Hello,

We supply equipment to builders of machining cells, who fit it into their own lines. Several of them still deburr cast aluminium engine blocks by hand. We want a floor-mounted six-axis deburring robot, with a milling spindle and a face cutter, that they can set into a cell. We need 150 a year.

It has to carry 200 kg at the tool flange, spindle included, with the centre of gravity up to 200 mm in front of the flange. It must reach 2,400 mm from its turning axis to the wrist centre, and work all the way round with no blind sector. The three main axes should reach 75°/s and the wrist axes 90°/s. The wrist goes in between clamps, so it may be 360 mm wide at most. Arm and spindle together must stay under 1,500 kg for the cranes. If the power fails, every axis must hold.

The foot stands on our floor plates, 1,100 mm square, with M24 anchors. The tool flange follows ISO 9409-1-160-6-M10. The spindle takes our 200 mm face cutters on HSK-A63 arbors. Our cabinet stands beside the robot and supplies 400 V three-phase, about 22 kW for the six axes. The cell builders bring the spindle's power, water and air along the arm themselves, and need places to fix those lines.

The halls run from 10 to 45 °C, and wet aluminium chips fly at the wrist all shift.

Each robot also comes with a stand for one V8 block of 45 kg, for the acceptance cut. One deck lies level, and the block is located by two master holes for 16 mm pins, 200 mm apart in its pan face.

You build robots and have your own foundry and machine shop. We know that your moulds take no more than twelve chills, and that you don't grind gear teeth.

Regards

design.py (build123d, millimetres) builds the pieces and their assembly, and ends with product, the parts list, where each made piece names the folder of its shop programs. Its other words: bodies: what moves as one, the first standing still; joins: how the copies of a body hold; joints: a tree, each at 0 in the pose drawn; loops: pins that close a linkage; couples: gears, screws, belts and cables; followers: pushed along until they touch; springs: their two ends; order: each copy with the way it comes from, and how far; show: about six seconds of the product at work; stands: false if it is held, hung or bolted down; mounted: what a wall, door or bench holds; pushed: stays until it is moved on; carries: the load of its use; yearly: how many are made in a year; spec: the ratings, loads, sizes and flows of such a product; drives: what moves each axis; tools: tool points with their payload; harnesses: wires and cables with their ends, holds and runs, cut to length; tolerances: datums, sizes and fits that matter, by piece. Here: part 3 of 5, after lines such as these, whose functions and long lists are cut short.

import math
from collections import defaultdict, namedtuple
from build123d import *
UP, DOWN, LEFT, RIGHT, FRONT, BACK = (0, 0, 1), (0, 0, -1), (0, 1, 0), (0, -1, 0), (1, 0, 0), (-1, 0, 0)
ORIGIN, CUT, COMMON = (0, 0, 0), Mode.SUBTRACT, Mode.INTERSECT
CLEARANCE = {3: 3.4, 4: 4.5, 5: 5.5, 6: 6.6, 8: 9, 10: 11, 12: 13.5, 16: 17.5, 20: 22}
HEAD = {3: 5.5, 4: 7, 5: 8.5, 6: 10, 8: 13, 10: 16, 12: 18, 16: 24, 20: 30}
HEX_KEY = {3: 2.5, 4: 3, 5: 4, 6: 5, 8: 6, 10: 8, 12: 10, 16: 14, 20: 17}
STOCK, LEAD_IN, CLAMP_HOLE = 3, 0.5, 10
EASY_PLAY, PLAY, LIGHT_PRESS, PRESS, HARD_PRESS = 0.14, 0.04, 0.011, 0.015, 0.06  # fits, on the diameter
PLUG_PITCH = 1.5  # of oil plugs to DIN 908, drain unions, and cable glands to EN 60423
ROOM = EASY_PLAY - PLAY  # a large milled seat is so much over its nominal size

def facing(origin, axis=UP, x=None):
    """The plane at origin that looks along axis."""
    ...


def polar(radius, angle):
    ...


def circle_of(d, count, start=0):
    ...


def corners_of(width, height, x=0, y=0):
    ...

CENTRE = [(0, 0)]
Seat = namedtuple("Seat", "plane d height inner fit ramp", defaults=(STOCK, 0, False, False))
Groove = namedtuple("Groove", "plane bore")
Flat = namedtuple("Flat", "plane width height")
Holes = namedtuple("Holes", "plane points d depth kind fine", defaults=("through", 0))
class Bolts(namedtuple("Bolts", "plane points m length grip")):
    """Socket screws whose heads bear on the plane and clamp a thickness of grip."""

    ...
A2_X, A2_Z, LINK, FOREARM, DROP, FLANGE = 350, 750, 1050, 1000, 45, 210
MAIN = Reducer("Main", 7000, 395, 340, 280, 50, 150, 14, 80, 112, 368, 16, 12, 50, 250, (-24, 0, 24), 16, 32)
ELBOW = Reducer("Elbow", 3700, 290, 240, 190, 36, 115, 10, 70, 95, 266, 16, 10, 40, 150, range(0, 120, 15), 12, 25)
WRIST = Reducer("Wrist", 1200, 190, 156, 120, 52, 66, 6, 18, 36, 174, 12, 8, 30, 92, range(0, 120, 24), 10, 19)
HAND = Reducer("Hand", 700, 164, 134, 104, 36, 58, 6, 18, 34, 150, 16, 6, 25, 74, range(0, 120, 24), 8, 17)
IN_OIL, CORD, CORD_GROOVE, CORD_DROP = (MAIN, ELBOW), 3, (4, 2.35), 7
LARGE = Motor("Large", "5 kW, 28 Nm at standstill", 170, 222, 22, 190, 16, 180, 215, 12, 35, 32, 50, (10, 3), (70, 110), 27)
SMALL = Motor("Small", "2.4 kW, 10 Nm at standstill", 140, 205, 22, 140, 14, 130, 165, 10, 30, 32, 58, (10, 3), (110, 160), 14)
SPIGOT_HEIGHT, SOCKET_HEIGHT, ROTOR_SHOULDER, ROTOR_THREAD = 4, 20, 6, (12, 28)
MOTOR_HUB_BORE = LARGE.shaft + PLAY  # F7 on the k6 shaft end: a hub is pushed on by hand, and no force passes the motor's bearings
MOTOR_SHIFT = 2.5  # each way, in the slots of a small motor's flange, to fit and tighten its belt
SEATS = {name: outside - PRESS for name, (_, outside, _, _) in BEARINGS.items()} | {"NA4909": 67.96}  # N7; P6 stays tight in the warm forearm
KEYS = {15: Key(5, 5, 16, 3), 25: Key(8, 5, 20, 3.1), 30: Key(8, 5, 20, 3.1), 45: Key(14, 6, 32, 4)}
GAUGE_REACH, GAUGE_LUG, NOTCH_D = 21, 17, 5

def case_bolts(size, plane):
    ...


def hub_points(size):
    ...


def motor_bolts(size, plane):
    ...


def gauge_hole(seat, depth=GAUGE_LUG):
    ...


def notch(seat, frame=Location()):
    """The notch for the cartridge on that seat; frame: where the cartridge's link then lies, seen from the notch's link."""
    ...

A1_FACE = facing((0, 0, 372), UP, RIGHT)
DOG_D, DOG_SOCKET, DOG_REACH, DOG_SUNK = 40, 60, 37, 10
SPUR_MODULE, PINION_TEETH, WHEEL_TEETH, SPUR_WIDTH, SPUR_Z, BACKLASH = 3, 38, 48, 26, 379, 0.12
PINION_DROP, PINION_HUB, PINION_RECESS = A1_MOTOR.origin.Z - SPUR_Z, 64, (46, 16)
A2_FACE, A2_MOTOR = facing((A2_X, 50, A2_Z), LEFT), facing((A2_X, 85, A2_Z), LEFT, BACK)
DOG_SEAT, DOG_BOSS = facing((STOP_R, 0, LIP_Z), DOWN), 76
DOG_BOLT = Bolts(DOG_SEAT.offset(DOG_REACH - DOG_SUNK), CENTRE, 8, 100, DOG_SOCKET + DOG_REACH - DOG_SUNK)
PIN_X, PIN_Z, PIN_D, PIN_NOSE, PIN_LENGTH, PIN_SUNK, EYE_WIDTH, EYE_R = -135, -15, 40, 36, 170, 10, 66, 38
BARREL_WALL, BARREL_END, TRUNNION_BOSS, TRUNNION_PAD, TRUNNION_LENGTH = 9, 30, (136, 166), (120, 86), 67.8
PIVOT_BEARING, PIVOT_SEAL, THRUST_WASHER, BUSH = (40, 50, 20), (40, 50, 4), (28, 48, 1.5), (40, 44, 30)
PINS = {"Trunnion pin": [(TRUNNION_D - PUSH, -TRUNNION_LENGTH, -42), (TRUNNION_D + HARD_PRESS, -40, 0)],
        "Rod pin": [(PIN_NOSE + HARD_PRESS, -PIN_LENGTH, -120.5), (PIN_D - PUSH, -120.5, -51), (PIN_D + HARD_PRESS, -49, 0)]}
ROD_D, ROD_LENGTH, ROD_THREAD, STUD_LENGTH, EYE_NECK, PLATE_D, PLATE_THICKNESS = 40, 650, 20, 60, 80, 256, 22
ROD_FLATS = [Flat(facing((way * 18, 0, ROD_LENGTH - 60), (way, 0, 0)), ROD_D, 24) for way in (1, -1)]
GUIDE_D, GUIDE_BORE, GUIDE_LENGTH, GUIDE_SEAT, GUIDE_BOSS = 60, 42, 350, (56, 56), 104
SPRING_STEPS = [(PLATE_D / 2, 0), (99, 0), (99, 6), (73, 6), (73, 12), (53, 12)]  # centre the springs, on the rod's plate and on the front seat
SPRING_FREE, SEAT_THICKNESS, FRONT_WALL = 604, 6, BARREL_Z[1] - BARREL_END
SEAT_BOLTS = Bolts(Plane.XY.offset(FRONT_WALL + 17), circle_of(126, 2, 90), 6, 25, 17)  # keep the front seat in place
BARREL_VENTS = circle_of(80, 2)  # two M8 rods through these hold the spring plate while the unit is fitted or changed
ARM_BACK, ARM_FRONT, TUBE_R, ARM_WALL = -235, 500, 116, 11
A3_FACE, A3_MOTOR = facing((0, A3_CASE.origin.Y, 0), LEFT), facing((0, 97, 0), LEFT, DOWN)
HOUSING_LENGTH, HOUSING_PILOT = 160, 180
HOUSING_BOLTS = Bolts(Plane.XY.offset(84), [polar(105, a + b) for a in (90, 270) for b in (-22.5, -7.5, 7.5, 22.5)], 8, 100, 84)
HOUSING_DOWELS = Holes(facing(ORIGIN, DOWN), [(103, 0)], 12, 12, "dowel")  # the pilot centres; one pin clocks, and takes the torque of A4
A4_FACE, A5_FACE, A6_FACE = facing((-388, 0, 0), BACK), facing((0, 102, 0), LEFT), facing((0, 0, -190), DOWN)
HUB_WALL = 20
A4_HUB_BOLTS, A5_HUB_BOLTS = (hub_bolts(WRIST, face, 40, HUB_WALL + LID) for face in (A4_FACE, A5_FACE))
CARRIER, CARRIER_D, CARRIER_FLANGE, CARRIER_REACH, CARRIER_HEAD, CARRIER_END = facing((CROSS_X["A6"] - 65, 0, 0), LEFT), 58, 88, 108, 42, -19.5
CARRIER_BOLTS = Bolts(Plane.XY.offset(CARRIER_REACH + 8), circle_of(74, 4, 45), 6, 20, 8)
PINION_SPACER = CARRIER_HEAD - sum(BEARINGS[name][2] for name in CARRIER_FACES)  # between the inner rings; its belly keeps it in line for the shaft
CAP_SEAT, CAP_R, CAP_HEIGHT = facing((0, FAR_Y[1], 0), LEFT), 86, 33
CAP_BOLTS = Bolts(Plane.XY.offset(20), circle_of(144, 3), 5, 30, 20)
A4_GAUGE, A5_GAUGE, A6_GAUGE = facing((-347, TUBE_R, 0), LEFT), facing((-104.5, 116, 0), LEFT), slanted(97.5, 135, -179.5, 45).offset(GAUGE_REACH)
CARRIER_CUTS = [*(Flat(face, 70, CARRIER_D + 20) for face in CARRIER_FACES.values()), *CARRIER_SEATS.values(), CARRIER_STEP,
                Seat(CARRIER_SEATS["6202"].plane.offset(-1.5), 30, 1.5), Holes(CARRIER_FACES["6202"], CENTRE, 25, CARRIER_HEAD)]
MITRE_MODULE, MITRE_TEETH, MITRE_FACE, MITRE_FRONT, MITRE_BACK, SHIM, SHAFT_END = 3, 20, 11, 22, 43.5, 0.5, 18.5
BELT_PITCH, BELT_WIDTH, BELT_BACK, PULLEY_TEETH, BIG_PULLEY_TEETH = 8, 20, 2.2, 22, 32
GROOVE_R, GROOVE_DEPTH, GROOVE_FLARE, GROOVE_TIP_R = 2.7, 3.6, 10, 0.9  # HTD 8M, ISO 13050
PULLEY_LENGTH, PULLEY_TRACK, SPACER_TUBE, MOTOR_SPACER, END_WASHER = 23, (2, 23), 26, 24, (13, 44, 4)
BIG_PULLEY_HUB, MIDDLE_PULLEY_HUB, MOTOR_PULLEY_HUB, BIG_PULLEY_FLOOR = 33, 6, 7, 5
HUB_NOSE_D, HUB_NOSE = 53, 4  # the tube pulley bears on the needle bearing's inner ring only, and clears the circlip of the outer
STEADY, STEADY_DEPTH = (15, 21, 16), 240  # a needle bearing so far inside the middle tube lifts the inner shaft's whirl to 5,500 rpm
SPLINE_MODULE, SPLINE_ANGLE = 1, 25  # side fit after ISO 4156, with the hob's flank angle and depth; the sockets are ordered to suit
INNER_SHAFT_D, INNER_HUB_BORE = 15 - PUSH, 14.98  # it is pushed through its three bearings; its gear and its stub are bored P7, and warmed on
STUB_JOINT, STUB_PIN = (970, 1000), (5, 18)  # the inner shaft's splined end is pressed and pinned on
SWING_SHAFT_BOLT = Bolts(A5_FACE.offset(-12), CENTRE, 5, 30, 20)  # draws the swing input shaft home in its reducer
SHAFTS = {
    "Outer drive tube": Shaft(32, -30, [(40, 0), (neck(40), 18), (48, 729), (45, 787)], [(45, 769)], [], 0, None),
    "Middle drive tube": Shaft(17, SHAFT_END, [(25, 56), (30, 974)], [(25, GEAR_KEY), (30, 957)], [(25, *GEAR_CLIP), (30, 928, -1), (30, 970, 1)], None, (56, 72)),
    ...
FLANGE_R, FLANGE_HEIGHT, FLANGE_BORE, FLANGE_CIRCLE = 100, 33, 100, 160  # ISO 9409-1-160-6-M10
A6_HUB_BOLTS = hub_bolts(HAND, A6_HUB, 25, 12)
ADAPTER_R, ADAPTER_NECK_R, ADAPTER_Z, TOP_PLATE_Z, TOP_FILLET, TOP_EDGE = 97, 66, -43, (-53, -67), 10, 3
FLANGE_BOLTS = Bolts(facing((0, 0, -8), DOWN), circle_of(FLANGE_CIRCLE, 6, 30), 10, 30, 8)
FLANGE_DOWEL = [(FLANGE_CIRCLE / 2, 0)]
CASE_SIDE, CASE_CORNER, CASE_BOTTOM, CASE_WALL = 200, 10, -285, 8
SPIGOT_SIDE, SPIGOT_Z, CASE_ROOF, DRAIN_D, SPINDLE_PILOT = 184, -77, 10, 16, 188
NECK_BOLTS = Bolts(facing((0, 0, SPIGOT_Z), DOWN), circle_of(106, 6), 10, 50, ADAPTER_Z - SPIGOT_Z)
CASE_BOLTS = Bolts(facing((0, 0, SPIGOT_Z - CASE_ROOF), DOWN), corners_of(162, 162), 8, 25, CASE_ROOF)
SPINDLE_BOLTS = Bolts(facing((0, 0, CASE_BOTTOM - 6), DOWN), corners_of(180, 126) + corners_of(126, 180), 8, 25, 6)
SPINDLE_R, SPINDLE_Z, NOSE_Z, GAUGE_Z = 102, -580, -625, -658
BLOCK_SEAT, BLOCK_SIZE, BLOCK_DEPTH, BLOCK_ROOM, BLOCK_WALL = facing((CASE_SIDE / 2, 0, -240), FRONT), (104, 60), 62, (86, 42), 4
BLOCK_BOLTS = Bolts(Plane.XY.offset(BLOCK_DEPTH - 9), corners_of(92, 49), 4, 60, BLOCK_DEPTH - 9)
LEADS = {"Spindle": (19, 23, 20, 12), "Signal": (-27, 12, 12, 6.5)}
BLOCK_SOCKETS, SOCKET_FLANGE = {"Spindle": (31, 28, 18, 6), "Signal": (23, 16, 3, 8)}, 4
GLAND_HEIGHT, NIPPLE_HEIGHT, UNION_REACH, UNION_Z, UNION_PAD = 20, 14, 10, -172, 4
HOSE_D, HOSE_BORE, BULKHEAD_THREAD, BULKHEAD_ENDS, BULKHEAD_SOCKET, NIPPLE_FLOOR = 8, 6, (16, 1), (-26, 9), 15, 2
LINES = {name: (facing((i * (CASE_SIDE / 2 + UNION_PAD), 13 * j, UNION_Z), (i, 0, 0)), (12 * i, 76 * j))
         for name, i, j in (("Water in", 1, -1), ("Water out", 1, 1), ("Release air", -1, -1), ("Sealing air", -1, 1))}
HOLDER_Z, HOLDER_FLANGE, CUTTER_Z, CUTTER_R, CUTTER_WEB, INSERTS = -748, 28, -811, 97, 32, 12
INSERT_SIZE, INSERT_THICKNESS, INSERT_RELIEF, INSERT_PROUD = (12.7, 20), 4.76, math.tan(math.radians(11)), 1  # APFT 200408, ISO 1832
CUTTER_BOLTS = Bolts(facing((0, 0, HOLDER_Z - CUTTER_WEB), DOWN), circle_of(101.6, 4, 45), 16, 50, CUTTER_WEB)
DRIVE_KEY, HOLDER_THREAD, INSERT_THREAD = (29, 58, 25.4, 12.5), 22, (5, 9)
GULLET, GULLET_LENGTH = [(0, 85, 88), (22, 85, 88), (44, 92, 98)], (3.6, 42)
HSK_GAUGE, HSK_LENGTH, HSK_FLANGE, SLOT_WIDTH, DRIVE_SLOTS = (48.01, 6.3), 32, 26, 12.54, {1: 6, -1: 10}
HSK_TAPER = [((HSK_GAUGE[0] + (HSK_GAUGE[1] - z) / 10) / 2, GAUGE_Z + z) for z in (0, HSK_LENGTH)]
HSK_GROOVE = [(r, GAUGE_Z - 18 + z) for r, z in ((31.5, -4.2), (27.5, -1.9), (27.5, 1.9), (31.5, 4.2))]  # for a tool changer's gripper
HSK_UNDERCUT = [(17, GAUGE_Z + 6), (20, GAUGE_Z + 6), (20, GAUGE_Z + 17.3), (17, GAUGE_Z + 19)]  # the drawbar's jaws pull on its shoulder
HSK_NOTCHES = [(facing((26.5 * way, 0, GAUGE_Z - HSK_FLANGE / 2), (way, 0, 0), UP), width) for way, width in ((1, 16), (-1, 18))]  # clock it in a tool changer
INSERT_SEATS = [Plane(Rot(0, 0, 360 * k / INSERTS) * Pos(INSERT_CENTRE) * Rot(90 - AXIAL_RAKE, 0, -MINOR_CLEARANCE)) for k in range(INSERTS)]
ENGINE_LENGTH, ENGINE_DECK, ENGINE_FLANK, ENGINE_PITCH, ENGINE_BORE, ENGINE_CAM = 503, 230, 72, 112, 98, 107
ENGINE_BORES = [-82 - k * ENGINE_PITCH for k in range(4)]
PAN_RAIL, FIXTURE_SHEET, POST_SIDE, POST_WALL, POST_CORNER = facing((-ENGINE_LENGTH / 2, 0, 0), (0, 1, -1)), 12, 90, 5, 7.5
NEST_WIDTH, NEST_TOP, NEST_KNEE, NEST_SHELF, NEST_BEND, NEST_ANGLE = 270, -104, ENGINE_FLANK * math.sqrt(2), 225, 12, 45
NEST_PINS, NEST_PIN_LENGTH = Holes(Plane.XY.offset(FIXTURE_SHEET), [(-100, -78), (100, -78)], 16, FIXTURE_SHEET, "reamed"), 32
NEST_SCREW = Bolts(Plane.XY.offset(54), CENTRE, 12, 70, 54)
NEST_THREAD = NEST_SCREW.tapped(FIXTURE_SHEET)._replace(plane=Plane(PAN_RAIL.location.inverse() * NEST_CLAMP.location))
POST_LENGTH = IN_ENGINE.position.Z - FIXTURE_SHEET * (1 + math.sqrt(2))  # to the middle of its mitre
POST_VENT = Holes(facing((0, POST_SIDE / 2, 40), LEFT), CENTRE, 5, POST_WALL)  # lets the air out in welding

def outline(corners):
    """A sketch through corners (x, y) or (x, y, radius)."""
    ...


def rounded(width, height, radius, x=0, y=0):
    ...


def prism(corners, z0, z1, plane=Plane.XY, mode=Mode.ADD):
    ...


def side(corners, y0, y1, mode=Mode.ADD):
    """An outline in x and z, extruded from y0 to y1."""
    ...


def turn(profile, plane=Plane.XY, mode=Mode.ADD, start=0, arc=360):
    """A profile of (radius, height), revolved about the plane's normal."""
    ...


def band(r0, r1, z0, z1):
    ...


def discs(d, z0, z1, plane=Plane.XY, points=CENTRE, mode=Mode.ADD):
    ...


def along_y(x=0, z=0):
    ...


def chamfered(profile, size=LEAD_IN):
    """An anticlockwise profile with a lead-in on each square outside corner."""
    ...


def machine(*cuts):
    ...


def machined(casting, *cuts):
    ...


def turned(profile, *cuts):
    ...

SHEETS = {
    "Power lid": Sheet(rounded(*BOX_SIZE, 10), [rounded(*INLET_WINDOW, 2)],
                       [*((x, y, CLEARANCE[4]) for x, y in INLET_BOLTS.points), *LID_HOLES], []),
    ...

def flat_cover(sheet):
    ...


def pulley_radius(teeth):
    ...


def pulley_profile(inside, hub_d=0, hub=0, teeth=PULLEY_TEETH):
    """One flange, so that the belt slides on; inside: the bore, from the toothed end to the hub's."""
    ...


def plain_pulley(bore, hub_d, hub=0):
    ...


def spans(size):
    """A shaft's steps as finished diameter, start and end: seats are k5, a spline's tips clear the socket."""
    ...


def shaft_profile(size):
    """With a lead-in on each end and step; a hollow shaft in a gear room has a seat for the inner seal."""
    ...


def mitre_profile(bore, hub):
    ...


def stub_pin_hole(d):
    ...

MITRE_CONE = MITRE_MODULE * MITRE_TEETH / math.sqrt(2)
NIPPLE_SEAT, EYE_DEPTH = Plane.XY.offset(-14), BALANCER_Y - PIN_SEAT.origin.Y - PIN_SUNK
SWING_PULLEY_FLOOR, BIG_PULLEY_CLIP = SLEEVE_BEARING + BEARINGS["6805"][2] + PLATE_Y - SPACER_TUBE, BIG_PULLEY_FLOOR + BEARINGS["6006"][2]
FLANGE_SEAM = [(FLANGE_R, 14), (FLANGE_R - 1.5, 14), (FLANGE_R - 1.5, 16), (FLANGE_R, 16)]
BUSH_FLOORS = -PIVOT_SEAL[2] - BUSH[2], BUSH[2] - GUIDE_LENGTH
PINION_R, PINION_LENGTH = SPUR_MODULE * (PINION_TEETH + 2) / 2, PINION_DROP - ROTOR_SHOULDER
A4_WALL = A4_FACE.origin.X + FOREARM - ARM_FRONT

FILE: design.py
PROFILES = {name: chamfered(profile, lead_in) for name, lead_in, profile in [
    ("Stop dog", 1, band(0, (DOG_D - PLAY) / 2, -DOG_SOCKET, DOG_REACH)),
    *((name, 1, [(0, steps[0][1]), *((d / 2, z) for d, *ends in steps for z in ends), (0, 0)]) for name, steps in PINS.items()),
    ("Pinion carrier", 0.5, [(0, CARRIER_END), ((CARRIER_D - PLAY) / 2, CARRIER_END), ((CARRIER_D - PLAY) / 2, CARRIER_REACH),
                             (CARRIER_FLANGE / 2, CARRIER_REACH), (CARRIER_FLANGE / 2, CARRIER_REACH + CARRIER_BOLTS.grip), (0, CARRIER_REACH + CARRIER_BOLTS.grip)]),
    ("Spring plate", 1, [(11, -PLATE_THICKNESS), (PLATE_D / 2, -PLATE_THICKNESS), *SPRING_STEPS, (SPRING_STEPS[-1][0], 20), (20.05, 20), (20.05, 0), (11, 0)]),
    ("Spring seat", 1, [(SPRING_STEPS[-1][0], -SEAT_THICKNESS), (PLATE_D / 2, -SEAT_THICKNESS), *SPRING_STEPS]),
    ("Guide tube", 0.3, [(BUSH[1] / 2, -GUIDE_LENGTH), (GUIDE_D / 2, -GUIDE_LENGTH), (GUIDE_D / 2, -GUIDE_SEAT[1]),
                         *(((GUIDE_SEAT[0] + HARD_PRESS) / 2, z) for z in (-GUIDE_SEAT[1], 0)), (PIVOT_SEAL[1] / 2, 0), (PIVOT_SEAL[1] / 2, -PIVOT_SEAL[2]),
                         (BUSH[1] / 2, -PIVOT_SEAL[2]), (BUSH[1] / 2, BUSH_FLOORS[0]), *((GUIDE_BORE / 2, z) for z in BUSH_FLOORS), (BUSH[1] / 2, BUSH_FLOORS[1])]),
    ("Wrist housing", 0.5, [(80, -6), ((HOUSING_PILOT - EASY_PLAY) / 2, -6), ((HOUSING_PILOT - EASY_PLAY) / 2, 0), (TUBE_R, 0), (TUBE_R, HOUSING_LENGTH),
                            (96.5, HOUSING_LENGTH), (96.5, A4_WALL + 4), ((WRIST.hub + ROOM) / 2, A4_WALL + 4), ((WRIST.hub + ROOM) / 2, A4_WALL),
                            (32, A4_WALL), (32, A4_WALL - HUB_WALL), (80, A4_WALL - HUB_WALL)]),
    ("Side cap", 0.5, [(0, 16), (56, 16), (56, -3.5), (62 - EASY_PLAY / 2, -3.5), (62 - EASY_PLAY / 2, 0), (CAP_R + 2, 0), (CAP_R + 2, 8), (CAP_R, 10),
                       (CAP_R, CAP_HEIGHT - 7), (CAP_R - 7, CAP_HEIGHT), (0, CAP_HEIGHT)]),
    ("Tool flange", 1, [(20, 8), (FLANGE_BORE / 2, 8), (FLANGE_BORE / 2, 0), (FLANGE_R - 3, 0), (FLANGE_R, 3), *FLANGE_SEAM, (FLANGE_R, FLANGE_HEIGHT - 5),
                        (FLANGE_R - 5, FLANGE_HEIGHT), (87, FLANGE_HEIGHT), (87, 24), ((HAND.hub + ROOM) / 2, 24),
                        ((HAND.hub + ROOM) / 2, 20), (20, 20)]),
    ("Spindle adapter", 0.5, [(28, ADAPTER_Z - 5), (35 - PLAY / 2, ADAPTER_Z - 5), (35 - PLAY / 2, ADAPTER_Z), (ADAPTER_NECK_R, ADAPTER_Z),
                              (ADAPTER_NECK_R, -16), (ADAPTER_NECK_R + 5, -8), (ADAPTER_R, -8), (ADAPTER_R, 0), ((FLANGE_BORE - EASY_PLAY) / 2, 0),
                              ((FLANGE_BORE - EASY_PLAY) / 2, 6), (45, 6), (45, -2), (28, -2)]),
    ("Tool holder", 0.5, [(0, HOLDER_Z - 20), (30 - PLAY / 2, HOLDER_Z - 20), (30 - PLAY / 2, HOLDER_Z), (63, HOLDER_Z), (63, HOLDER_Z + HOLDER_FLANGE),
                          (25, HOLDER_Z + HOLDER_FLANGE), (25, GAUGE_Z - HSK_FLANGE), (31.5, GAUGE_Z - HSK_FLANGE), *HSK_GROOVE, (31.5, GAUGE_Z), *HSK_TAPER,
                          (17, GAUGE_Z + HSK_LENGTH), (17, GAUGE_Z), (0, GAUGE_Z)]),
    ("Cutter body", 0.5, [(30, HOLDER_Z - CUTTER_WEB), (66, HOLDER_Z - CUTTER_WEB), (66, CUTTER_Z), (CUTTER_R, CUTTER_Z), (CUTTER_R, CUTTER_Z + 37),
                          (78, HOLDER_Z - 9), (72, HOLDER_Z), (30, HOLDER_Z)]),
    ("Spacer tube", 0.3, band(12.6, 15.5, 0, SPACER_TUBE)),
    ("Pinion spacer", 0.3, [(7.6, 0), (9.3, 0), (9.3, 3), (12.2, 3), *((r, PINION_SPACER - z) for r, z in ((12.2, 3), (9.3, 3), (9.3, 0), (7.6, 0)))]),
    ("Motor spacer", 0.3, band(SMALL.shaft / 2 + 0.1, 22, 0, MOTOR_SPACER)),
    ("Pulley", 0.3, plain_pulley(25, 31)), ("Middle pulley", 0.3, plain_pulley(30 + PLAY, 40, MIDDLE_PULLEY_HUB)),
    ("Motor pulley", 0.3, plain_pulley(MOTOR_HUB_BORE, 44, MOTOR_PULLEY_HUB)),
    ("Swing pulley", 0.3, pulley_profile([(7.5, PULLEY_LENGTH), (7.5, SWING_PULLEY_FLOOR + 1), (17, SWING_PULLEY_FLOOR + 1), (17, SWING_PULLEY_FLOOR),
                                          (SEATS["6805"] / 2, SWING_PULLEY_FLOOR), (SEATS["6805"] / 2, 0)])),
    ("Tube pulley", 0.3, pulley_profile([(SEATS["6006"] / 2, PULLEY_LENGTH), (SEATS["6006"] / 2, BIG_PULLEY_FLOOR), (22.5, BIG_PULLEY_FLOOR),
                                         (22.5, -BIG_PULLEY_HUB), (HUB_NOSE_D / 2, -BIG_PULLEY_HUB), (HUB_NOSE_D / 2, HUB_NOSE - BIG_PULLEY_HUB)],
                                        58, BIG_PULLEY_HUB - HUB_NOSE, BIG_PULLEY_TEETH)),
    ("Mitre gear", 0.3, mitre_profile(25, 40)),
    ("Inner mitre gear", 0.3, mitre_profile(INNER_HUB_BORE, 28)),
    ("Spur pinion", 0.5, [(PINION_RECESS[0] / 2, 0), (PINION_R, 0), (PINION_R, SPUR_WIDTH), (PINION_HUB / 2, SPUR_WIDTH), (PINION_HUB / 2, PINION_LENGTH),
                          (MOTOR_HUB_BORE / 2, PINION_LENGTH), (MOTOR_HUB_BORE / 2, PINION_RECESS[1]), (PINION_RECESS[0] / 2, PINION_RECESS[1])]),
    ("Spur wheel", 0.5, band(LARGE.shaft / 2, SPUR_MODULE * (WHEEL_TEETH + 2) / 2, 0, SPUR_WIDTH))]}
PROFILES |= {name: shaft_profile(size) for name, size in SHAFTS.items()}
NIPPLE_HOLES = [Holes(Plane.XY, CENTRE, 22, -NIPPLE_SEAT.origin.Z, "flat"), Holes(NIPPLE_SEAT, CENTRE, 12, 16, "tapped")]  # the thread also takes a puller
DRILLED = {
    "Stop dog": [holes._replace(plane=Plane(DOG_SEAT.location.inverse() * holes.plane.location)) for holes in (DOG_BOLT.sunk(DOG_SUNK), DOG_BOLT.clear())],
    "Trunnion pin": [*NIPPLE_HOLES, Holes(NIPPLE_SEAT, CENTRE, 6, TRUNNION_LENGTH + NIPPLE_SEAT.origin.Z)],
    "Rod pin": [*NIPPLE_HOLES, Holes(NIPPLE_SEAT, CENTRE, 8, EYE_DEPTH + NIPPLE_SEAT.origin.Z + 3, "blind"),
                Holes(facing((0, PIN_D / 2 + 1, -EYE_DEPTH), LEFT), CENTRE, 4, PIN_D / 2)],
    "Pinion carrier": [CARRIER_BOLTS.clear()],
    "Middle drive tube": [Holes(Plane.XY.offset(SHAFTS["Middle drive tube"].steps[-1][1]), CENTRE, d, depth, kind)
                          for d, depth, kind in ((STEADY[1] + 0.5, STEADY_DEPTH - 20, "blind"), (STEADY[1], STEADY_DEPTH, "dowel"))],
    "Inner drive shaft": [stub_pin_hole(16)],
    "Splined stub": [Holes(facing((0, 0, STUB_JOINT[0]), DOWN), CENTRE, INNER_HUB_BORE, STUB_JOINT[1] - STUB_JOINT[0], "dowel"), stub_pin_hole(20)],
    "Swing input shaft": [SWING_SHAFT_BOLT.tapped()._replace(plane=facing((0, 0, SHAFTS["Swing input shaft"].start), DOWN))],
    "Balancer rod": [Holes(end, CENTRE, ROD_THREAD, 35, "tapped") for end in (facing(ORIGIN, DOWN), Plane.XY.offset(ROD_LENGTH))],
    "Spring plate": [Holes(Plane.XY.offset(20), BARREL_VENTS, 8, 16, "tapped")],
    "Spring seat": [SEAT_BOLTS.tapped()._replace(plane=facing((0, 0, -SEAT_THICKNESS), DOWN))],
    "Wrist housing": [HOUSING_BOLTS.sunk(HOUSING_LENGTH - HOUSING_BOLTS.grip),
                      Holes(Plane.XY.offset(A4_WALL), A4_HUB_BOLTS.points, CLEARANCE[WRIST.hub_m], HUB_WALL),
                      HOUSING_BOLTS.clear(), HOUSING_DOWELS, gauge_hole(facing((TUBE_R, 0, A4_GAUGE.origin.X + FOREARM - ARM_FRONT), FRONT), 20)],
    "Side cap": [CAP_BOLTS.sunk(CAP_HEIGHT - CAP_BOLTS.grip), CAP_BOLTS.clear()],
    "Tool flange": [A6_HUB_BOLTS.clear(), FLANGE_BOLTS.tapped(24), Holes(facing(ORIGIN, DOWN), FLANGE_DOWEL, 10, 12, "dowel"),
                    notch(A6_GAUGE, Pos(0, 0, FLANGE))],
    "Spindle adapter": [FLANGE_BOLTS.clear(), NECK_BOLTS.tapped(), Holes(FLANGE_BOLTS.plane, FLANGE_DOWEL, 10, FLANGE_BOLTS.grip, "reamed")]}


def lathe_piece(name):
    return turned(PROFILES[name], *DRILLED.get(name, []))


# Castings that are turned all over
CAST_STEPS = [(r + STOCK, z + STOCK, 2) for r, z in SPRING_STEPS]
CAST_BLANKS = {
    "Wrist housing": [(80 - STOCK, -6 - STOCK), (TUBE_R + STOCK, -6 - STOCK), (TUBE_R + STOCK, HOUSING_LENGTH + STOCK), (96.5 - STOCK, HOUSING_LENGTH + STOCK),
                      (96.5 - STOCK, A4_WALL + 4 + STOCK, 4), (WRIST.hub / 2 - STOCK, A4_WALL + 4 + STOCK), (WRIST.hub / 2 - STOCK - 4, A4_WALL + STOCK),
                      (32 - STOCK, A4_WALL + STOCK), (32 - STOCK, A4_WALL - HUB_WALL - STOCK), (80 - STOCK, A4_WALL - HUB_WALL - STOCK, 4)],
    "Spring plate": [(0, -PLATE_THICKNESS - STOCK), (PLATE_D / 2 + STOCK, -PLATE_THICKNESS - STOCK), *CAST_STEPS, (CAST_STEPS[-1][0], 20 + STOCK), (0, 20 + STOCK)],
    "Spring seat": [(SPRING_STEPS[-1][0] - STOCK, -SEAT_THICKNESS - STOCK), (PLATE_D / 2 + STOCK, -SEAT_THICKNESS - STOCK), *CAST_STEPS[:-1],
                    (SPRING_STEPS[-1][0] - STOCK, CAST_STEPS[-1][1])]}


def cast_blank(name):
    return turned(CAST_BLANKS[name])


def make_stop_dog():
    return lathe_piece("Stop dog")


def make_trunnion_pin():
    return lathe_piece("Trunnion pin")


def make_rod_pin():
    return lathe_piece("Rod pin")


def make_pinion_carrier():
    return machined(lathe_piece("Pinion carrier"), *CARRIER_CUTS)


def make_spring_plate():
    return lathe_piece("Spring plate")


def make_spring_seat():
    return lathe_piece("Spring seat")


def make_guide_tube():
    return lathe_piece("Guide tube")


def make_balancer_rod():
    return turned(band(0, ROD_D / 2, 0, ROD_LENGTH), *DRILLED["Balancer rod"], *ROD_FLATS)


def make_wrist_housing():
    return lathe_piece("Wrist housing")


def make_side_cap():
    return lathe_piece("Side cap")


def make_tool_flange():
    return lathe_piece("Tool flange")


def make_spindle_adapter():
    return lathe_piece("Spindle adapter")


def make_pinion_spacer():
    return lathe_piece("Pinion spacer")


def make_spacer_tube():
    return lathe_piece("Spacer tube")


def make_motor_spacer():
    with BuildPart() as spacer:
        turn(PROFILES["Motor spacer"])
        cut_keyway("Motor spacer")
    return spacer.part


# ---------------------------------------------------------------- Gears, pulleys and shafts

def keyway(name):
    """Width of a hub's keyway, and how far it reaches from the axis."""
    bore = min(r for r, _ in PROFILES[name])
    size = KEYS.get(round(2 * bore))
    width, height = (size.width, size.height - size.sunk) if size else LARGE.key
    return width, bore + height + 0.2


def cut_keyway(name):
    width, reach = keyway(name)
    prism(corners_of(reach, width, reach / 2), -70, 70, mode=CUT)


def tooth_flank(module, teeth, count, pressure_angle=20, addendum=1.15, backlash=BACKLASH):
    """Points up one involute flank of the gap that lies on +x, from the root circle to past the tip."""
    pitch, angle = module * teeth / 2, math.radians(pressure_angle)
    base, involute = pitch * math.cos(angle), lambda a: math.tan(a) - a
    low, high = pitch - 1.25 * module, pitch + addendum * module
    half = (math.pi * module / 2 + backlash) / (2 * pitch) - involute(angle)
    radii = [low + (high - low) * k / (count - 1) for k in range(count)]
    return [polar(r, math.degrees(half + involute(math.acos(min(base / r, 1))))) for r in radii]


def tooth_gap(flank):
    with BuildSketch() as gap:
        with BuildLine():
            upper, lower = Spline(*flank), Spline(*[(x, -y) for x, y in flank])
            Line(upper @ 0, lower @ 0)
            Line(upper @ 1, lower @ 1)
        make_face()
    return gap.sketch


def spur_gear(name, teeth, first_gap):
    with BuildPart() as gear:
        turn(PROFILES[name])
        gap = extrude(tooth_gap(tooth_flank(SPUR_MODULE, teeth, 7)), SPUR_WIDTH, dir=UP, mode=Mode.PRIVATE)
        with PolarLocations(0, teeth, first_gap):
            add(gap, mode=CUT)
        cut_keyway(name)
    return gear.part


def make_spur_pinion():
    return spur_gear("Spur pinion", PINION_TEETH, 0)


def make_spur_wheel():
    return spur_gear("Spur wheel", WHEEL_TEETH, 180 / WHEEL_TEETH)


def mitre_flank(count):
    """The flank on the back cone, as height above the pitch cone and half width."""
    return [(x - MITRE_CONE, y) for x, y in tooth_flank(MITRE_MODULE, MITRE_TEETH * math.sqrt(2), count)]


def mitre_gear(name):
    with BuildPart() as gear:
        turn(PROFILES[name])
        sections = [Plane(Vector(1, 0, 1).normalized() * MITRE_CONE * k, (1, 0, -1), (1, 0, 1)) * tooth_gap([(x * k, y * k) for x, y in mitre_flank(7)])
                    for k in (0.55, 1.05)]
        gap = loft(sections, ruled=True, mode=Mode.PRIVATE)
        with PolarLocations(0, MITRE_TEETH, 180 / MITRE_TEETH):
            add(gap, mode=CUT)
        cut_keyway(name)
    return gear.part


def make_mitre_gear():
    return mitre_gear("Mitre gear")


def make_inner_mitre_gear():
    return mitre_gear("Inner mitre gear")


def groove_side(teeth):
    """One side of the groove on +x: the centre of its floor, the flank's two ends, the centre of the rounded tip, and where that meets the rim."""
    rim, along, across = pulley_radius(teeth), Vector(polar(1, GROOVE_FLARE)), Vector(polar(1, GROOVE_FLARE + 90))
    centre = Vector(rim - GROOVE_DEPTH + GROOVE_R, 0)
    foot, behind = centre + across * GROOVE_R, centre + across * (GROOVE_R + GROOVE_TIP_R)
    flank = along * (math.sqrt((rim - GROOVE_TIP_R) ** 2 - behind.dot(across) ** 2) - behind.dot(along))
    return centre, foot, foot + flank, behind + flank, (behind + flank).normalized() * rim


def pulley(name, teeth=PULLEY_TEETH):
    centre, foot, top, _, lip = groove_side(teeth)
    with BuildSketch() as groove:
        with BuildLine():
            RadiusArc(centre - Vector(GROOVE_R, 0), foot, GROOVE_R)
            Line(foot, top)
            RadiusArc(top, lip, -GROOVE_TIP_R)
            Polyline(lip, lip + Vector(2, 0), (lip.X + 2, 0))
            mirror(about=Plane.XZ)
        make_face()
    with BuildPart() as wheel:
        turn(PROFILES[name])
        gap = extrude(Plane.XY.offset(PULLEY_TRACK[0]) * groove.sketch, PULLEY_LENGTH, dir=UP, mode=Mode.PRIVATE)
        with PolarLocations(0, teeth):
            add(gap, mode=CUT)
        cut_keyway(name)
    return wheel.part


def make_pulley():
    return pulley("Pulley")


def make_swing_pulley():
    return pulley("Swing pulley")


def make_middle_pulley():
    return pulley("Middle pulley")


def make_motor_pulley():
    return pulley("Motor pulley")


def make_tube_pulley():
    return machined(pulley("Tube pulley", BIG_PULLEY_TEETH), Groove(Plane.XY.offset(BIG_PULLEY_CLIP), 55))


def spline_teeth(size):
    return round(size.steps[size.spline][0] / SPLINE_MODULE) - 2


def cut_spline(teeth, z0, z1, backlash=0):
    (root, _), *flank = tooth_flank(SPLINE_MODULE, teeth, 5, SPLINE_ANGLE, 1.3, backlash)
    gap = tooth_gap([(root, 0.2 * SPLINE_MODULE), *flank])
    gap = extrude(Plane.XY.offset(z0) * gap, z1 - z0, dir=UP, mode=Mode.PRIVATE)
    with PolarLocations(0, teeth, 180 / teeth):
        add(gap, mode=CUT)


def shaft(name):
    size = SHAFTS[name]
    with BuildPart() as piece:
        turn(PROFILES[name])
        for d, middle in size.keys:
            with BuildSketch(facing((d / 2 - KEYS[d].sunk, 0, middle), FRONT, UP)):
                SlotOverall(KEYS[d].length, KEYS[d].width)
            extrude(amount=KEYS[d].height, mode=CUT)
        if size.spline is not None:
            cut_spline(spline_teeth(size), *spans(size)[size.spline][1:])
        machine(*DRILLED.get(name, []))
    return piece.part


def make_splined_stub():
    return shaft("Splined stub")


def make_hand_sleeve():
    return shaft("Hand sleeve")


def make_outer_drive_tube():
    return shaft("Outer drive tube")


def make_middle_drive_tube():
    return shaft("Middle drive tube")


def make_inner_drive_shaft():
    return shaft("Inner drive shaft")


def make_short_cross_shaft():
    return shaft("Short cross shaft")


def make_long_cross_shaft():
    return shaft("Long cross shaft")


def make_swing_input_shaft():
    return shaft("Swing input shaft")


def make_hand_input_shaft():
    return shaft("Hand input shaft")


# ---------------------------------------------------------------- Spindle box

CASE_OUTLINE, CASE_RECESS = rounded(CASE_SIDE, CASE_SIDE, CASE_CORNER), rounded(SPIGOT_SIDE, SPIGOT_SIDE, 11)
SPIGOT_OUTLINE, CASE_TOP = rounded(SPIGOT_SIDE - ROOM, SPIGOT_SIDE - ROOM, 12), TOP_PLATE_Z[1] - 0.2
CASE_PANEL = [(-86, -274, 6), (80, -274, 6), (80, -140, 40), (10, -108, 90), (-86, -130, 8)]
LABEL_FIELD = rounded(54, 26, 2, 0, -128)
GLANDS = {name: BLOCK_SEAT.shift_origin(BLOCK_SEAT.from_local_coords((x, 0))) for name, (x, *_) in LEADS.items()}
TOP_PLATE_CUTS = [Seat(Plane.XY.offset(SPIGOT_Z - 1), 70, ADAPTER_Z - SPIGOT_Z + 1, 0, True), NECK_BOLTS.clear(), CASE_BOLTS.tapped()]
CASE_CUTS = [Flat(Plane.XY.offset(CASE_TOP), CASE_SIDE, CASE_SIDE), Flat(facing((0, 0, CASE_BOTTOM), DOWN), CASE_SIDE, CASE_SIDE),
             Seat(facing((0, 0, CASE_BOTTOM + 5), DOWN), SPINDLE_PILOT, 5, 160, True),
             Holes(Plane.XY.offset(SPIGOT_Z + STOCK), CASE_BOLTS.points, CLEARANCE[CASE_BOLTS.m], CASE_ROOF + STOCK), SPINDLE_BOLTS.tapped()]
CASE_JIG = [BLOCK_BOLTS._replace(plane=BLOCK_SEAT.offset(BLOCK_BOLTS.grip)).tapped(CASE_WALL),
            *(Holes(union, CENTRE, BULKHEAD_THREAD[0], CASE_WALL + UNION_PAD, "tapped through", BULKHEAD_THREAD[1]) for union, _ in LINES.values()),
            *(Holes(GLANDS[name], CENTRE, m, CASE_WALL, "tapped through", PLUG_PITCH) for name, (_, _, m, _) in LEADS.items())]
SOCKET_SEATS = {name: facing((x, 0, BLOCK_DEPTH - BLOCK_WALL)) for name, (x, *_) in LEADS.items()}
SOCKET_SCREWS = {name: Bolts(SOCKET_SEATS[name].offset(BLOCK_WALL), corners_of(pitch, pitch), 3, 8, BLOCK_WALL) for name, (pitch, *_) in BLOCK_SOCKETS.items()}
BLOCK_CUTS = [BLOCK_BOLTS.sunk(9), BLOCK_BOLTS.clear(), *(bolts.clear() for bolts in SOCKET_SCREWS.values()),
              *(Holes(SOCKET_SCREWS[name].plane, CENTRE, barrel + 0.5, BLOCK_WALL) for name, (_, barrel, *_) in BLOCK_SOCKETS.items())]


def make_top_plate():
    with BuildPart() as plate:
        prism(CASE_OUTLINE, TOP_PLATE_Z[1], TOP_PLATE_Z[0])
        fillet(plate.edges().group_by(Axis.Z)[-1], TOP_EDGE)
        prism(SPIGOT_OUTLINE, SPIGOT_Z, TOP_PLATE_Z[1])
        discs(2 * (ADAPTER_NECK_R + TOP_FILLET), TOP_PLATE_Z[0], ADAPTER_Z)
        with Locations((0, 0, ADAPTER_Z)):
            Torus(ADAPTER_NECK_R + TOP_FILLET, TOP_FILLET, mode=CUT)
        machine(*TOP_PLATE_CUTS)
    return plate.part


def cast_spindle_box():
    bottom, top, inside = CASE_BOTTOM - STOCK, CASE_TOP + STOCK, CASE_SIDE - 2 * CASE_WALL
    with BuildPart() as box:
        prism(CASE_OUTLINE, bottom, top)
        # The field of the warning label, the arched panels of the two sides, and the pads of the unions
        prism(LABEL_FIELD, 0, CASE_SIDE / 2 + 1, facing(ORIGIN, FRONT))
        side(CASE_PANEL, -CASE_SIDE / 2 - 1, CASE_SIDE / 2 + 1)
        prism(rounded(50, 26, 6, 0, UNION_Z), -CASE_SIDE / 2 - UNION_PAD, CASE_SIDE / 2 + UNION_PAD, facing(ORIGIN, FRONT))
        prism(rounded(inside, inside, 6), bottom, SPIGOT_Z - CASE_ROOF, mode=CUT)
        prism(rounded(SPIGOT_SIDE - 2 * STOCK, SPIGOT_SIDE - 2 * STOCK, 8), SPIGOT_Z + STOCK, top, mode=CUT)
        discs(128, SPIGOT_Z - CASE_ROOF, top, mode=CUT)
        discs(17, bottom, bottom + 34, points=SPINDLE_BOLTS.points)
    return box.part


def make_spindle_box():
    with BuildPart() as box:
        add(cast_spindle_box())
        prism(CASE_RECESS, SPIGOT_Z, TOP_PLATE_Z[0], mode=CUT)
        machine(*CASE_CUTS, *CASE_JIG)
    return box.part


def make_socket_block():
    with BuildPart() as block:
        prism(rounded(*BLOCK_SIZE, 4), 0, BLOCK_DEPTH)
        prism(rounded(*BLOCK_ROOM, 6.5), 0, BLOCK_DEPTH - BLOCK_WALL, mode=CUT)
        machine(*BLOCK_CUTS)
    return block.part


# ---------------------------------------------------------------- Bought: arbor and face cutter

def drive_keys(room=0, mode=Mode.ADD):
    """The arbor's two keys, or with room their slots in the cutter."""
    inner, outer, width, height = DRIVE_KEY
    for way in (1, -1):
        prism(corners_of(outer - inner + 20 * room, width + room, way * (inner + outer) / 2), HOLDER_Z - height - 5 * room, HOLDER_Z, mode=mode)


def make_tool_holder():
    with BuildPart() as holder:
        turn(PROFILES["Tool holder"])
        drive_keys()
        discs(CUTTER_BOLTS.m, HOLDER_Z, HOLDER_Z + HOLDER_THREAD, points=CUTTER_BOLTS.points, mode=CUT)
        turn(HSK_UNDERCUT, mode=CUT)
        for way, depth in DRIVE_SLOTS.items():
            prism(corners_of(20, SLOT_WIDTH, 20 * way), GAUGE_Z + HSK_LENGTH - depth, GAUGE_Z + HSK_LENGTH, mode=CUT)
        for floor, width in HSK_NOTCHES:
            prism(corners_of(HSK_FLANGE + 2, width), 0, 6, floor, CUT)
    return holder.part


def insert_sections(*heights):
    return [Plane.XY.offset(z) * outline(rounded(*(size - 2 * (INSERT_THICKNESS - z) * INSERT_RELIEF for size in INSERT_SIZE), 0.8)) for z in heights]


def make_cutter_body():
    near, far = GULLET_LENGTH
    with BuildPart() as cutter:
        turn(PROFILES["Cutter body"])
        drive_keys(0.3, CUT)
        gullet = loft([Plane.XY.offset(CUTTER_Z + z) * outline([(root, -near), (tail, -far), (CUTTER_R + 10, -far), (CUTTER_R + 10, -near)])
                       for z, root, tail in GULLET], ruled=True, mode=Mode.PRIVATE)
        with PolarLocations(0, INSERTS):
            add(gullet, mode=CUT)
        pocket = loft(insert_sections(0, 2 * INSERT_THICKNESS), mode=Mode.PRIVATE)
        with Locations(*INSERT_SEATS):
            add(pocket, mode=CUT)
        machine(CUTTER_BOLTS.clear(), *(Holes(seat, CENTRE, *INSERT_THREAD) for seat in INSERT_SEATS))
    return cutter.part

# ---------------------------------------------------------------- Bought: cycloidal reducers

def ring_radius(size):
    return round(0.43 * size.body)


def crank_radius(size):
    """Where the three cranks stand, between the carrier's posts."""
    return round((size.bore + size.hub) / 4)


def planet_radius(size):
    return min(ring_radius(size) - 3 - crank_radius(size), crank_radius(size) - size.bore / 2 - 3)


def depths(size, *shares):
    return [-round(share * size.length, 1) for share in shares]


def post(size, z0, z1, angle, room=0, mode=Mode.ADD):
    """One of the carrier's three posts, or with room its window in a disc."""
    half, r = 22 + 2 * room, crank_radius(size)
    turn(band(0.85 * r - room, 1.15 * r + room, z0, z1), mode=mode, start=angle - half, arc=2 * half)


def make_reducer_case(size):
    ring, body, pin = ring_radius(size), (size.body - PLAY) / 2, round(size.body / 34)
    with BuildPart() as case:
        turn(chamfered([(ring, -size.length), (body, -size.length), (body, -size.flange_seat), (size.d / 2, -size.flange_seat),
                        (size.d / 2, -size.flange_top), (body, -size.flange_top), (body, -size.nose), (ring, -size.nose)]))
        turn(band(size.bore / 2, ring + 1, *depths(size, 1, 0.985)))  # end cover
        discs(pin, *depths(size, 0.68, 0.38), points=circle_of(2 * ring, 24))
        if size in IN_OIL:
            (width, depth), z = CORD_GROOVE, -size.flange_seat - CORD_DROP
            turn(band(body - depth, body + 1, z - width / 2, z + width / 2), mode=CUT)
            discs(20, *depths(size, 1, 0.985), points=circle_of(2 * ring - 24, 6), mode=CUT)
        machine(case_bolts(size, Plane.XY).clear())
    return case.part


def make_o_ring(size):
    with BuildPart() as ring:
        Torus((size.body - PLAY + CORD) / 2 - CORD_GROOVE[1], CORD / 2)
    return ring.part


def make_reducer_carrier(size):
    with BuildPart() as carrier:
        for low, high in (depths(size, 0.38, 0), depths(size, 0.86, 0.68)):
            turn(chamfered(band(size.bore / 2, (size.hub - PLAY) / 2, low, high)))
        for angle in (0, 120, 240):
            post(size, *depths(size, 0.68, 0.38), angle)
        discs(round(size.hub / 10), *depths(size, 0.86, 0.31), points=circle_of(2 * crank_radius(size), 3, 60), mode=CUT)
        if size is MAIN:  # oil ways; under the column they join the spur gears' room to the reducer's
            discs(12, -size.length, 0, points=circle_of(size.bore + 40, 3, 30), mode=CUT)
        discs(size.hub_m, -size.hub_thread, 0, points=hub_points(size), mode=CUT)
    return carrier.part


def make_reducer_disc(size):
    tip, high = ring_radius(size) - round(size.body / 34) / 2 - 0.3, round(0.14 * size.length, 1)
    with BuildPart() as disc:
        with BuildSketch():
            with BuildLine():
                Spline(*[polar(tip - size.body / 90 * (k % 2), 360 * k / 46) for k in range(46)], periodic=True)
            make_face()
            Circle(size.bore / 2 + 2, mode=CUT)
        extrude(amount=high)
        discs(round(size.hub / 7), 0, high, points=circle_of(2 * crank_radius(size), 3, 60), mode=CUT)
        for angle in (0, 120, 240):
            post(size, 0, high, angle, 2, CUT)
    return disc.part


def make_reducer_crank(size):
    with BuildPart() as crank:
        discs(round(size.hub / 10), *depths(size, 0.9, 0.31))
        discs(round(size.hub / 7), *depths(size, 0.675, 0.385))
        discs(2 * planet_radius(size), *depths(size, 0.98, 0.87))
    return crank.part


def make_reducer_bearing(size):
    return turned(chamfered(band((size.hub + PLAY) / 2, ring_radius(size), 0, round(0.16 * size.length, 1))))


def make_reducer_seal(size):
    lip, ring, high = (size.hub - PLAY) / 2, ring_radius(size), round(0.08 * size.length)
    return turned([(lip, -high), (lip + 1.5, -high), (lip + 2, -2), (ring - 1.5, -2), (ring - 1.5, -high), (ring, -high), (ring, 0), (lip + 1, 0)])


def splined_bore(shaft_name, z0, z1):
    """The socket for that shaft's spline."""
    teeth = spline_teeth(SHAFTS[shaft_name])
    with BuildPart() as bore:
        discs((teeth + 2.2) * SPLINE_MODULE, z0, z1)
        cut_spline(teeth, z0, z1, -PLAY / 2)
        discs((teeth - 1.2) * SPLINE_MODULE, z0, z1)
    return bore.part


def make_input_gear(axis):
    size = REDUCERS[axis]
    with BuildPart() as gear:
        discs(size.bore - 2 * PLAY, *depths(size, 0.98, 0))
        discs(2 * (crank_radius(size) - planet_radius(size)) - 0.6, *depths(size, 0.98, 0.865))
        discs(size.bore + 3, *depths(size, 0.678, 0.382))
        if axis == "A1":
            seat = SPUR_Z - A1_FACE.origin.Z
            discs(44, 0, seat)
            discs(LARGE.shaft + PRESS, seat, seat + SPUR_WIDTH)
            prism(corners_of(2 * LARGE.key[1], LARGE.key[0], LARGE.shaft / 2), seat, seat + SPUR_WIDTH)
        elif axis in ("A2", "A3"):
            face, motor = (A2_FACE, A2_MOTOR) if axis == "A2" else (A3_FACE, A3_MOTOR)
            tip = motor.origin.Y - face.origin.Y - LARGE.reach
            discs(30, 0, tip + 10)
            discs(48, tip - 6, tip + 42)
            discs(LARGE.shaft + PRESS + PLAY, tip - 1, tip + 42, mode=CUT)
            prism(corners_of(2 * LARGE.key[1] + 0.4, LARGE.key[0], LARGE.shaft / 2), tip - 1, tip + 42, mode=CUT)
        elif axis == "A4":
            discs(SHAFTS["Outer drive tube"].bore, -size.length, 0, mode=CUT)
            add(splined_bore("Outer drive tube", SHAFTS["Outer drive tube"].start - 0.5, 0), mode=CUT)
        elif axis == "A5":
            bolt = SWING_SHAFT_BOLT._replace(plane=Plane.XY.offset(-12))
            add(splined_bore("Swing input shaft", -size.length, -12 - bolt.grip), mode=CUT)
            machine(bolt.sunk(12), bolt.clear())
        else:
            add(splined_bore("Hand input shaft", -size.length, SHAFTS["Hand input shaft"].steps[-1][1] + 1 + A6_FACE.origin.Z), mode=CUT)
    return gear.part


REDUCERS = {"A1": MAIN, "A2": MAIN, "A3": ELBOW, "A4": WRIST, "A5": WRIST, "A6": HAND}


# ---------------------------------------------------------------- Bought: servomotors

def motor_room(size):
    """Radius of the housing's bore, which holds the stator."""
    return size.side / 2 - 12


def make_motor_housing(size):
    out, step = size.side / 2, size.side / 2 - size.notch
    quarter = [(out, step, 2), (step, step), (step, out, 2)]
    notched = [(x * c - y * s, x * s + y * c, *r) for c, s in ((1, 0), (0, 1), (-1, 0), (0, -1)) for x, y, *r in quarter]
    seat, room, end = size.shaft + 2, motor_room(size), size.length
    with BuildPart() as housing:
        prism(rounded(size.flange, size.flange, 12), 0, size.plate)
        prism(notched, size.plate, end)
        turn(chamfered(band(0, (size.spigot - PLAY) / 2, -SPIGOT_HEIGHT, 1)))
        for z, d in zip(size.sockets, (26, 20)):
            discs(d, out, out + SOCKET_HEIGHT, facing((0, 0, z), FRONT))
        turn([(0, -SPIGOT_HEIGHT), (seat - 8, -SPIGOT_HEIGHT), (seat - 8, 4), (seat, 4), (seat, 20), (room, 20), (room, end - 46), (seat, end - 46),
              (seat, end - 30), (26, end - 30), (26, end - 6), (0, end - 6)], mode=CUT)
        with BuildSketch():
            with Locations(*motor_bolts(size, Plane.XY).points):
                if size is SMALL:
                    SlotCenterToCenter(2 * MOTOR_SHIFT, CLEARANCE[size.m], rotation=90)
                else:
                    Circle(CLEARANCE[size.m] / 2)
        extrude(amount=size.plate, mode=CUT)
    return housing.part


def make_motor_stator(size):
    room, end = motor_room(size), size.length - 80
    bore = round(0.6 * room)
    return turned([(bore + 4, 22), (room - 5, 22), (room - 5, 36), (room, 36), (room, end - 14), (room - 5, end - 14), (room - 5, end),
                   (bore + 4, end), (bore + 4, end - 14), (bore, end - 14), (bore, 36), (bore + 4, 36)])


def make_motor_rotor(size, hollow=False):
    with BuildPart() as rotor:
        discs(size.shaft + 4 - 2 * PLAY, -ROTOR_SHOULDER, size.length - 10)
        discs(size.shaft + 10, 20.1, size.length - 46.1)
        discs(2 * round(0.6 * motor_room(size)) - 2, 36, size.length - 94)
        discs(2 * motor_room(size) - 30, size.length - 72, size.length - 67)  # brake disc
        if hollow:
            add(splined_bore("Splined stub", -ROTOR_SHOULDER, 21), mode=CUT)
        else:
            turn(chamfered(band(0, (size.shaft + PRESS) / 2, -size.reach, 0)))
            prism(corners_of(2 * size.key[1], size.key[0], size.shaft / 2), 2 - size.reach, -10)
            discs(ROTOR_THREAD[0], -size.reach, ROTOR_THREAD[1] - size.reach, mode=CUT)
    return rotor.part


def make_motor_brake(size):
    hub, room, z = size.shaft / 2 + 7, motor_room(size), size.length - 77
    return turned([(hub, z), (room, z), (room, z + 31), (hub, z + 31), (hub, z + 10.3), (room - 13, z + 10.3), (room - 13, z + 4.7), (hub, z + 4.7)])


def make_motor_resolver(size):
    return turned(band(size.shaft / 2 + 2.5, 26, size.length - 28, size.length - 10))


def make_motor_bearing(size):
    return turned(chamfered(band(size.shaft / 2 + 2, size.shaft + 2, 0, 16)))


# ---------------------------------------------------------------- Bought spindle; workpiece and fixture

def make_spindle_body():
    with BuildPart() as body:
        turn([(55, NOSE_Z + 14), (78, NOSE_Z + 14), (90, SPINDLE_Z - 16), (SPINDLE_R - 8, SPINDLE_Z - 6), (SPINDLE_R, SPINDLE_Z), (SPINDLE_R, CASE_BOTTOM),
              (55, CASE_BOTTOM), (55, -190), (0, -190), (0, -200), (36, -200), (36, -310), (55, -310), (55, -330), (85, -330), (85, -560), (55, -560)])
        prism(rounded(CASE_SIDE - 4, CASE_SIDE - 4, CASE_CORNER), CASE_BOTTOM - SPINDLE_BOLTS.grip, CASE_BOTTOM)
        discs(72, -310, -200, mode=CUT)
        for _, (x, y) in LINES.values():
            turn(band(HOSE_BORE / 2, 6.5, 0, NIPPLE_HEIGHT), facing((x, y, CASE_BOTTOM)))
            discs(HOSE_D, NIPPLE_FLOOR, NIPPLE_HEIGHT, facing((x, y, CASE_BOTTOM)), mode=CUT)
        discs(12, SPINDLE_R - 6, SPINDLE_R, facing(ORIGIN, FRONT), [(0, -345), (0, -505)], CUT)
        turn(chamfered(band(86, (SPINDLE_PILOT - ROOM) / 2, CASE_BOTTOM - 1, CASE_BOTTOM + 4)))
        discs(7, SPINDLE_Z - 13, SPINDLE_Z, points=circle_of(186, 8, 22.5))  # screw heads of the front cover
        machine(SPINDLE_BOLTS.clear(), Holes(SPINDLE_BOLTS.plane, CASE_BOLTS.points, DRAIN_D, SPINDLE_BOLTS.grip))
    return body.part


def make_spindle_nose():
    recesses = Holes(facing((0, 0, NOSE_Z), DOWN), circle_of(108, 6), 10, 8, "flat")
    with BuildPart() as nose:
        turn([(35.5, NOSE_Z), (52, NOSE_Z), (66, NOSE_Z + 14), (35.5, NOSE_Z + 14)])
        machine(recesses)
        discs(HEAD[5], -recesses.depth, -2, recesses.plane, recesses.points)  # screw heads
        discs(HEX_KEY[5], -5, -2, recesses.plane, recesses.points, CUT)
    return nose.part


def make_spindle_stator():
    return turned(band(52, 85, -545, -345))


def make_spindle_bearing():
    return turned(chamfered(band(35 + PLAY, 55, 0, 20)))


def make_spindle_shaft():
    with BuildPart() as piece:
        turn([HSK_TAPER[0], (32, GAUGE_Z), (35, GAUGE_Z + 12), (35, NOSE_Z + 34.1), (42, NOSE_Z + 34.1), (42, -530), (51, -530), (51, -360), (42, -360),
              (42, -330.1), (35, -330.1), (35, -210), (0, -210), (0, GAUGE_Z + 1), (17, GAUGE_Z + 1), (17, GAUGE_Z + 33), (HSK_TAPER[1][0] - 0.05, GAUGE_Z + 33)])
        for way, depth in DRIVE_SLOTS.items():
            prism(corners_of(10, SLOT_WIDTH - 0.1, 20 * way), GAUGE_Z + HSK_LENGTH + 0.5 - depth, GAUGE_Z + 34)
    return piece.part


def make_insert():
    with BuildPart() as insert:
        loft(insert_sections(0, INSERT_THICKNESS))
        turn([(0, 0), (2.75, 0), (2.75, INSERT_THICKNESS - 2), (3.75, INSERT_THICKNESS), (0, INSERT_THICKNESS)], mode=CUT)
    return insert.part


def make_engine_block():
    """The workpiece: the bank whose deck lies level, and its mirror image about the middle of the V."""
    across, middle, back, deck, cam = facing(ORIGIN, FRONT), facing(ORIGIN, (0, 1, 1)), -ENGINE_LENGTH, ENGINE_DECK, (-ENGINE_CAM, ENGINE_CAM)
    bores, webs = [(x, 0) for x in ENGINE_BORES], [x - ENGINE_PITCH / 2 for x in ENGINE_BORES[:-1]]
    tappets = [(x + 12 + step, -ENGINE_CAM) for x in ENGINE_BORES for step in (-19, 19)]
    bank = [(0, 0), (ENGINE_FLANK, ENGINE_FLANK, NEST_BEND + 8), (ENGINE_FLANK, deck)]
    with BuildPart() as block:
        prism([*bank, (-38, deck), (-38, 128, 8), (-104, 136), (-120, 120)], back, 0, across)
        # Barrels, head bolt bosses and tappet guides stand out into the valley
        discs(ENGINE_BORE + 30, 110, deck, points=bores)
        discs(34, 110, deck, points=[(x, -54) for x in webs])
        discs(36, 110, 166, points=tappets)
        for x in ENGINE_BORES:
            prism(rounded(26, 60, 5, x + 24, -76), 110, 160)
        # The two end walls, the rear ledge with the distributor's pad, and the bosses for the gearbox
        for x0, x1 in ((back, back + 10), (-8, 0)):
            prism([*bank, (-122, deck), (-174, 174)], x0, x1, across)
        prism([(-118, 118), (-70, 130), (-70, 190), (-112, 206), (-159, 159)], back, back + 42, across)
        prism([(-118, 118), (-104, 132), (-145, 173), (-159, 159)], back, back + 104, across)
        discs(34, back - 30, back, across, [(5, 212), (-72, 212), (-168, 168)])
        # The front: the timing cover's rim with its screw bosses, the water pump's pad, a core plug's boss, the cam's thrust face and the pan rail's ear
        prism([(0, 0), (46, 46), (0, 126, 200), (-56, 182, 90), (-140, 182, 50), (-161, 161)], 0, 17, across)
        prism([(-4, -4), (41, 41), (-6, 122, 190), (-59, 175, 83), (-137, 175, 43), (-160, 152)], 0, 17, across, CUT)
        discs(13, 0, 17, across, [(26, 62), (12, 86), (-44, 154), (-104, 172), (-134, 166)])
        prism([(-76, deck), (-48, deck), (-46, 219), (-14, 188), (-42, 161), (-76, 177)], 0, 17, across)
        turn([(0, 0), (26, 0), (21, 7, 3), (0, 7)], facing((0, 24, 193), FRONT))
        discs(60, 0, 15, across, [cam])
        prism(rounded(28, 30, 7, -104, 141), 0, 15, across)
        discs(24, 0, 17, across, [(59, 84)])
        # Bores
        discs(ENGINE_BORE, 90, deck, points=bores, mode=CUT)
        discs(19, deck - 40, deck, points=[(x, y) for x in webs for y in (-54, 54)], mode=CUT)
        discs(8, deck - 16, deck, points=[(x + way * out, y) for x, way in ((ENGINE_BORES[0], 1), (ENGINE_BORES[-1], -1))
                                          for out, y in ((44, -38), (60, 0), (46, 42))], mode=CUT)
        discs(22, 140, 166, points=tappets, mode=CUT)
        discs(25, -6, 17, across, [(-46, 197), (24, 193)], CUT)
        discs(48, back, 17, across, [cam], CUT)
        discs(66, back, 17, across, mode=CUT)
        split(bisect_by=middle)
        mirror(about=middle)
        discs(NEST_PINS.d + 0.4, -24, 0, PAN_RAIL, NEST_PINS.points, CUT)
    return block.part


def make_fixture_foot():
    return flat_cover(SHEETS["Fixture foot"])


def make_fixture_plate():
    thick, knee = FIXTURE_SHEET, Vector(NEST_KNEE, 0)
    tip = knee + Vector(polar(NEST_SHELF, -NEST_ANGLE))
    under = tip + Vector(polar(thick, 90 - NEST_ANGLE))
    heel = (NEST_KNEE + thick * math.tan(math.radians(NEST_ANGLE / 2)), thick, NEST_BEND + thick)
    with BuildPart() as nest:
        prism([(NEST_TOP, 0), (NEST_KNEE, 0, NEST_BEND), (tip.X, tip.Y), (under.X, under.Y), heel, (NEST_TOP, thick)],
              -NEST_WIDTH / 2, NEST_WIDTH / 2, facing(ORIGIN, FRONT))
        machine(NEST_PINS, NEST_THREAD)
    return nest.part


def make_nest_clamp():
    """The toe's underside is rounded, to lie in the bore."""
    across, floor = facing(ORIGIN, FRONT), ENGINE_FLANK - ENGINE_BORE / 2
    with BuildPart() as clamp:
        prism([(54, floor - 1), (82, floor - 1), (82, floor + 12), (54, floor + 12)], -20, 20, across)
        discs(ENGINE_BORE - 2, 40, 100, along_y(0, ENGINE_FLANK - 1), mode=COMMON)
        prism([(-44, 0), (-26, 0), (-26, 30), (82, 30), (82, 54), (-44, 54)], -20, 20, across)
        machine(NEST_SCREW.clear())
    return clamp.part


def make_fixture_post():
    inside = POST_SIDE - 2 * POST_WALL
    with BuildPart() as tube:
        prism(rounded(POST_SIDE, POST_SIDE, POST_CORNER), 0, POST_LENGTH + POST_SIDE)
        prism(rounded(inside, inside, POST_CORNER - POST_WALL), 0, POST_LENGTH + POST_SIDE, mode=CUT)
        split(bisect_by=facing((0, 0, POST_LENGTH), PAN_RAIL.z_dir))
        machine(POST_VENT)
    return tube.part


# ---------------------------------------------------------------- Bought: standard parts

def hex_prism(flats, z0, z1, mode=Mode.ADD):
    prism(circle_of(flats / math.cos(math.radians(30)), 6), z0, z1, mode=mode)


def make_screw(m, length):
    head = HEAD[m] / 2
    with BuildPart() as screw:
        turn([(0, -length), (0.42 * m, -length), (m / 2, 0.08 * m - length), (m / 2, 0), (head, 0), (head, 0.9 * m), (head - 0.1 * m, m), (0, m)])
        hex_prism(HEX_KEY[m], 0.45 * m, m, CUT)
    return screw.part


def make_insert_screw():
    with BuildPart() as screw:
        turn([(0, -12), (2.5, -12), (2.5, -2.5), (3.65, -0.2), (0, -0.2)])
        hex_prism(3, -2.2, 0, CUT)
    return screw.part


def make_oil_plug():
    with BuildPart() as plug:
        turn([(0, -10), (6, -10), (6, 0), (8.5, 0), (8.5, 3), (0, 3)])
        hex_prism(6, -4, 3, CUT)
    return plug.part


def make_zeroing_cartridge():
    with BuildPart() as cartridge:
        turn([(0, 1 - GAUGE_REACH), (1.5, 3.5 - GAUGE_REACH), (1.5, -10), (4, -10), (4, 0), (5, 0), (5, 12, 1.5), (0, 12)])
        hex_prism(11, 0, 5)
    return cartridge.part


def make_grease_nipple():
    with BuildPart() as nipple:
        turn([(0, -7), (6, -7), (6, 0), (2.4, 5), (2.4, 8), (3.25, 10), (2, 12), (0, 12)])
        hex_prism(14, 0, 4)
        discs(2, -7, 12, mode=CUT)
    return nipple.part


def make_gland(m, bore):
    with BuildPart() as gland:
        turn([(0, -CASE_WALL), (m / 2, -CASE_WALL), (m / 2, 0), (m / 2 + 1, 0), (m / 2 + 1, GLAND_HEIGHT, 3), (0, GLAND_HEIGHT)])
        hex_prism(m + 4, 0, 5)
        discs(bore, -CASE_WALL, GLAND_HEIGHT, mode=CUT)
    return gland.part
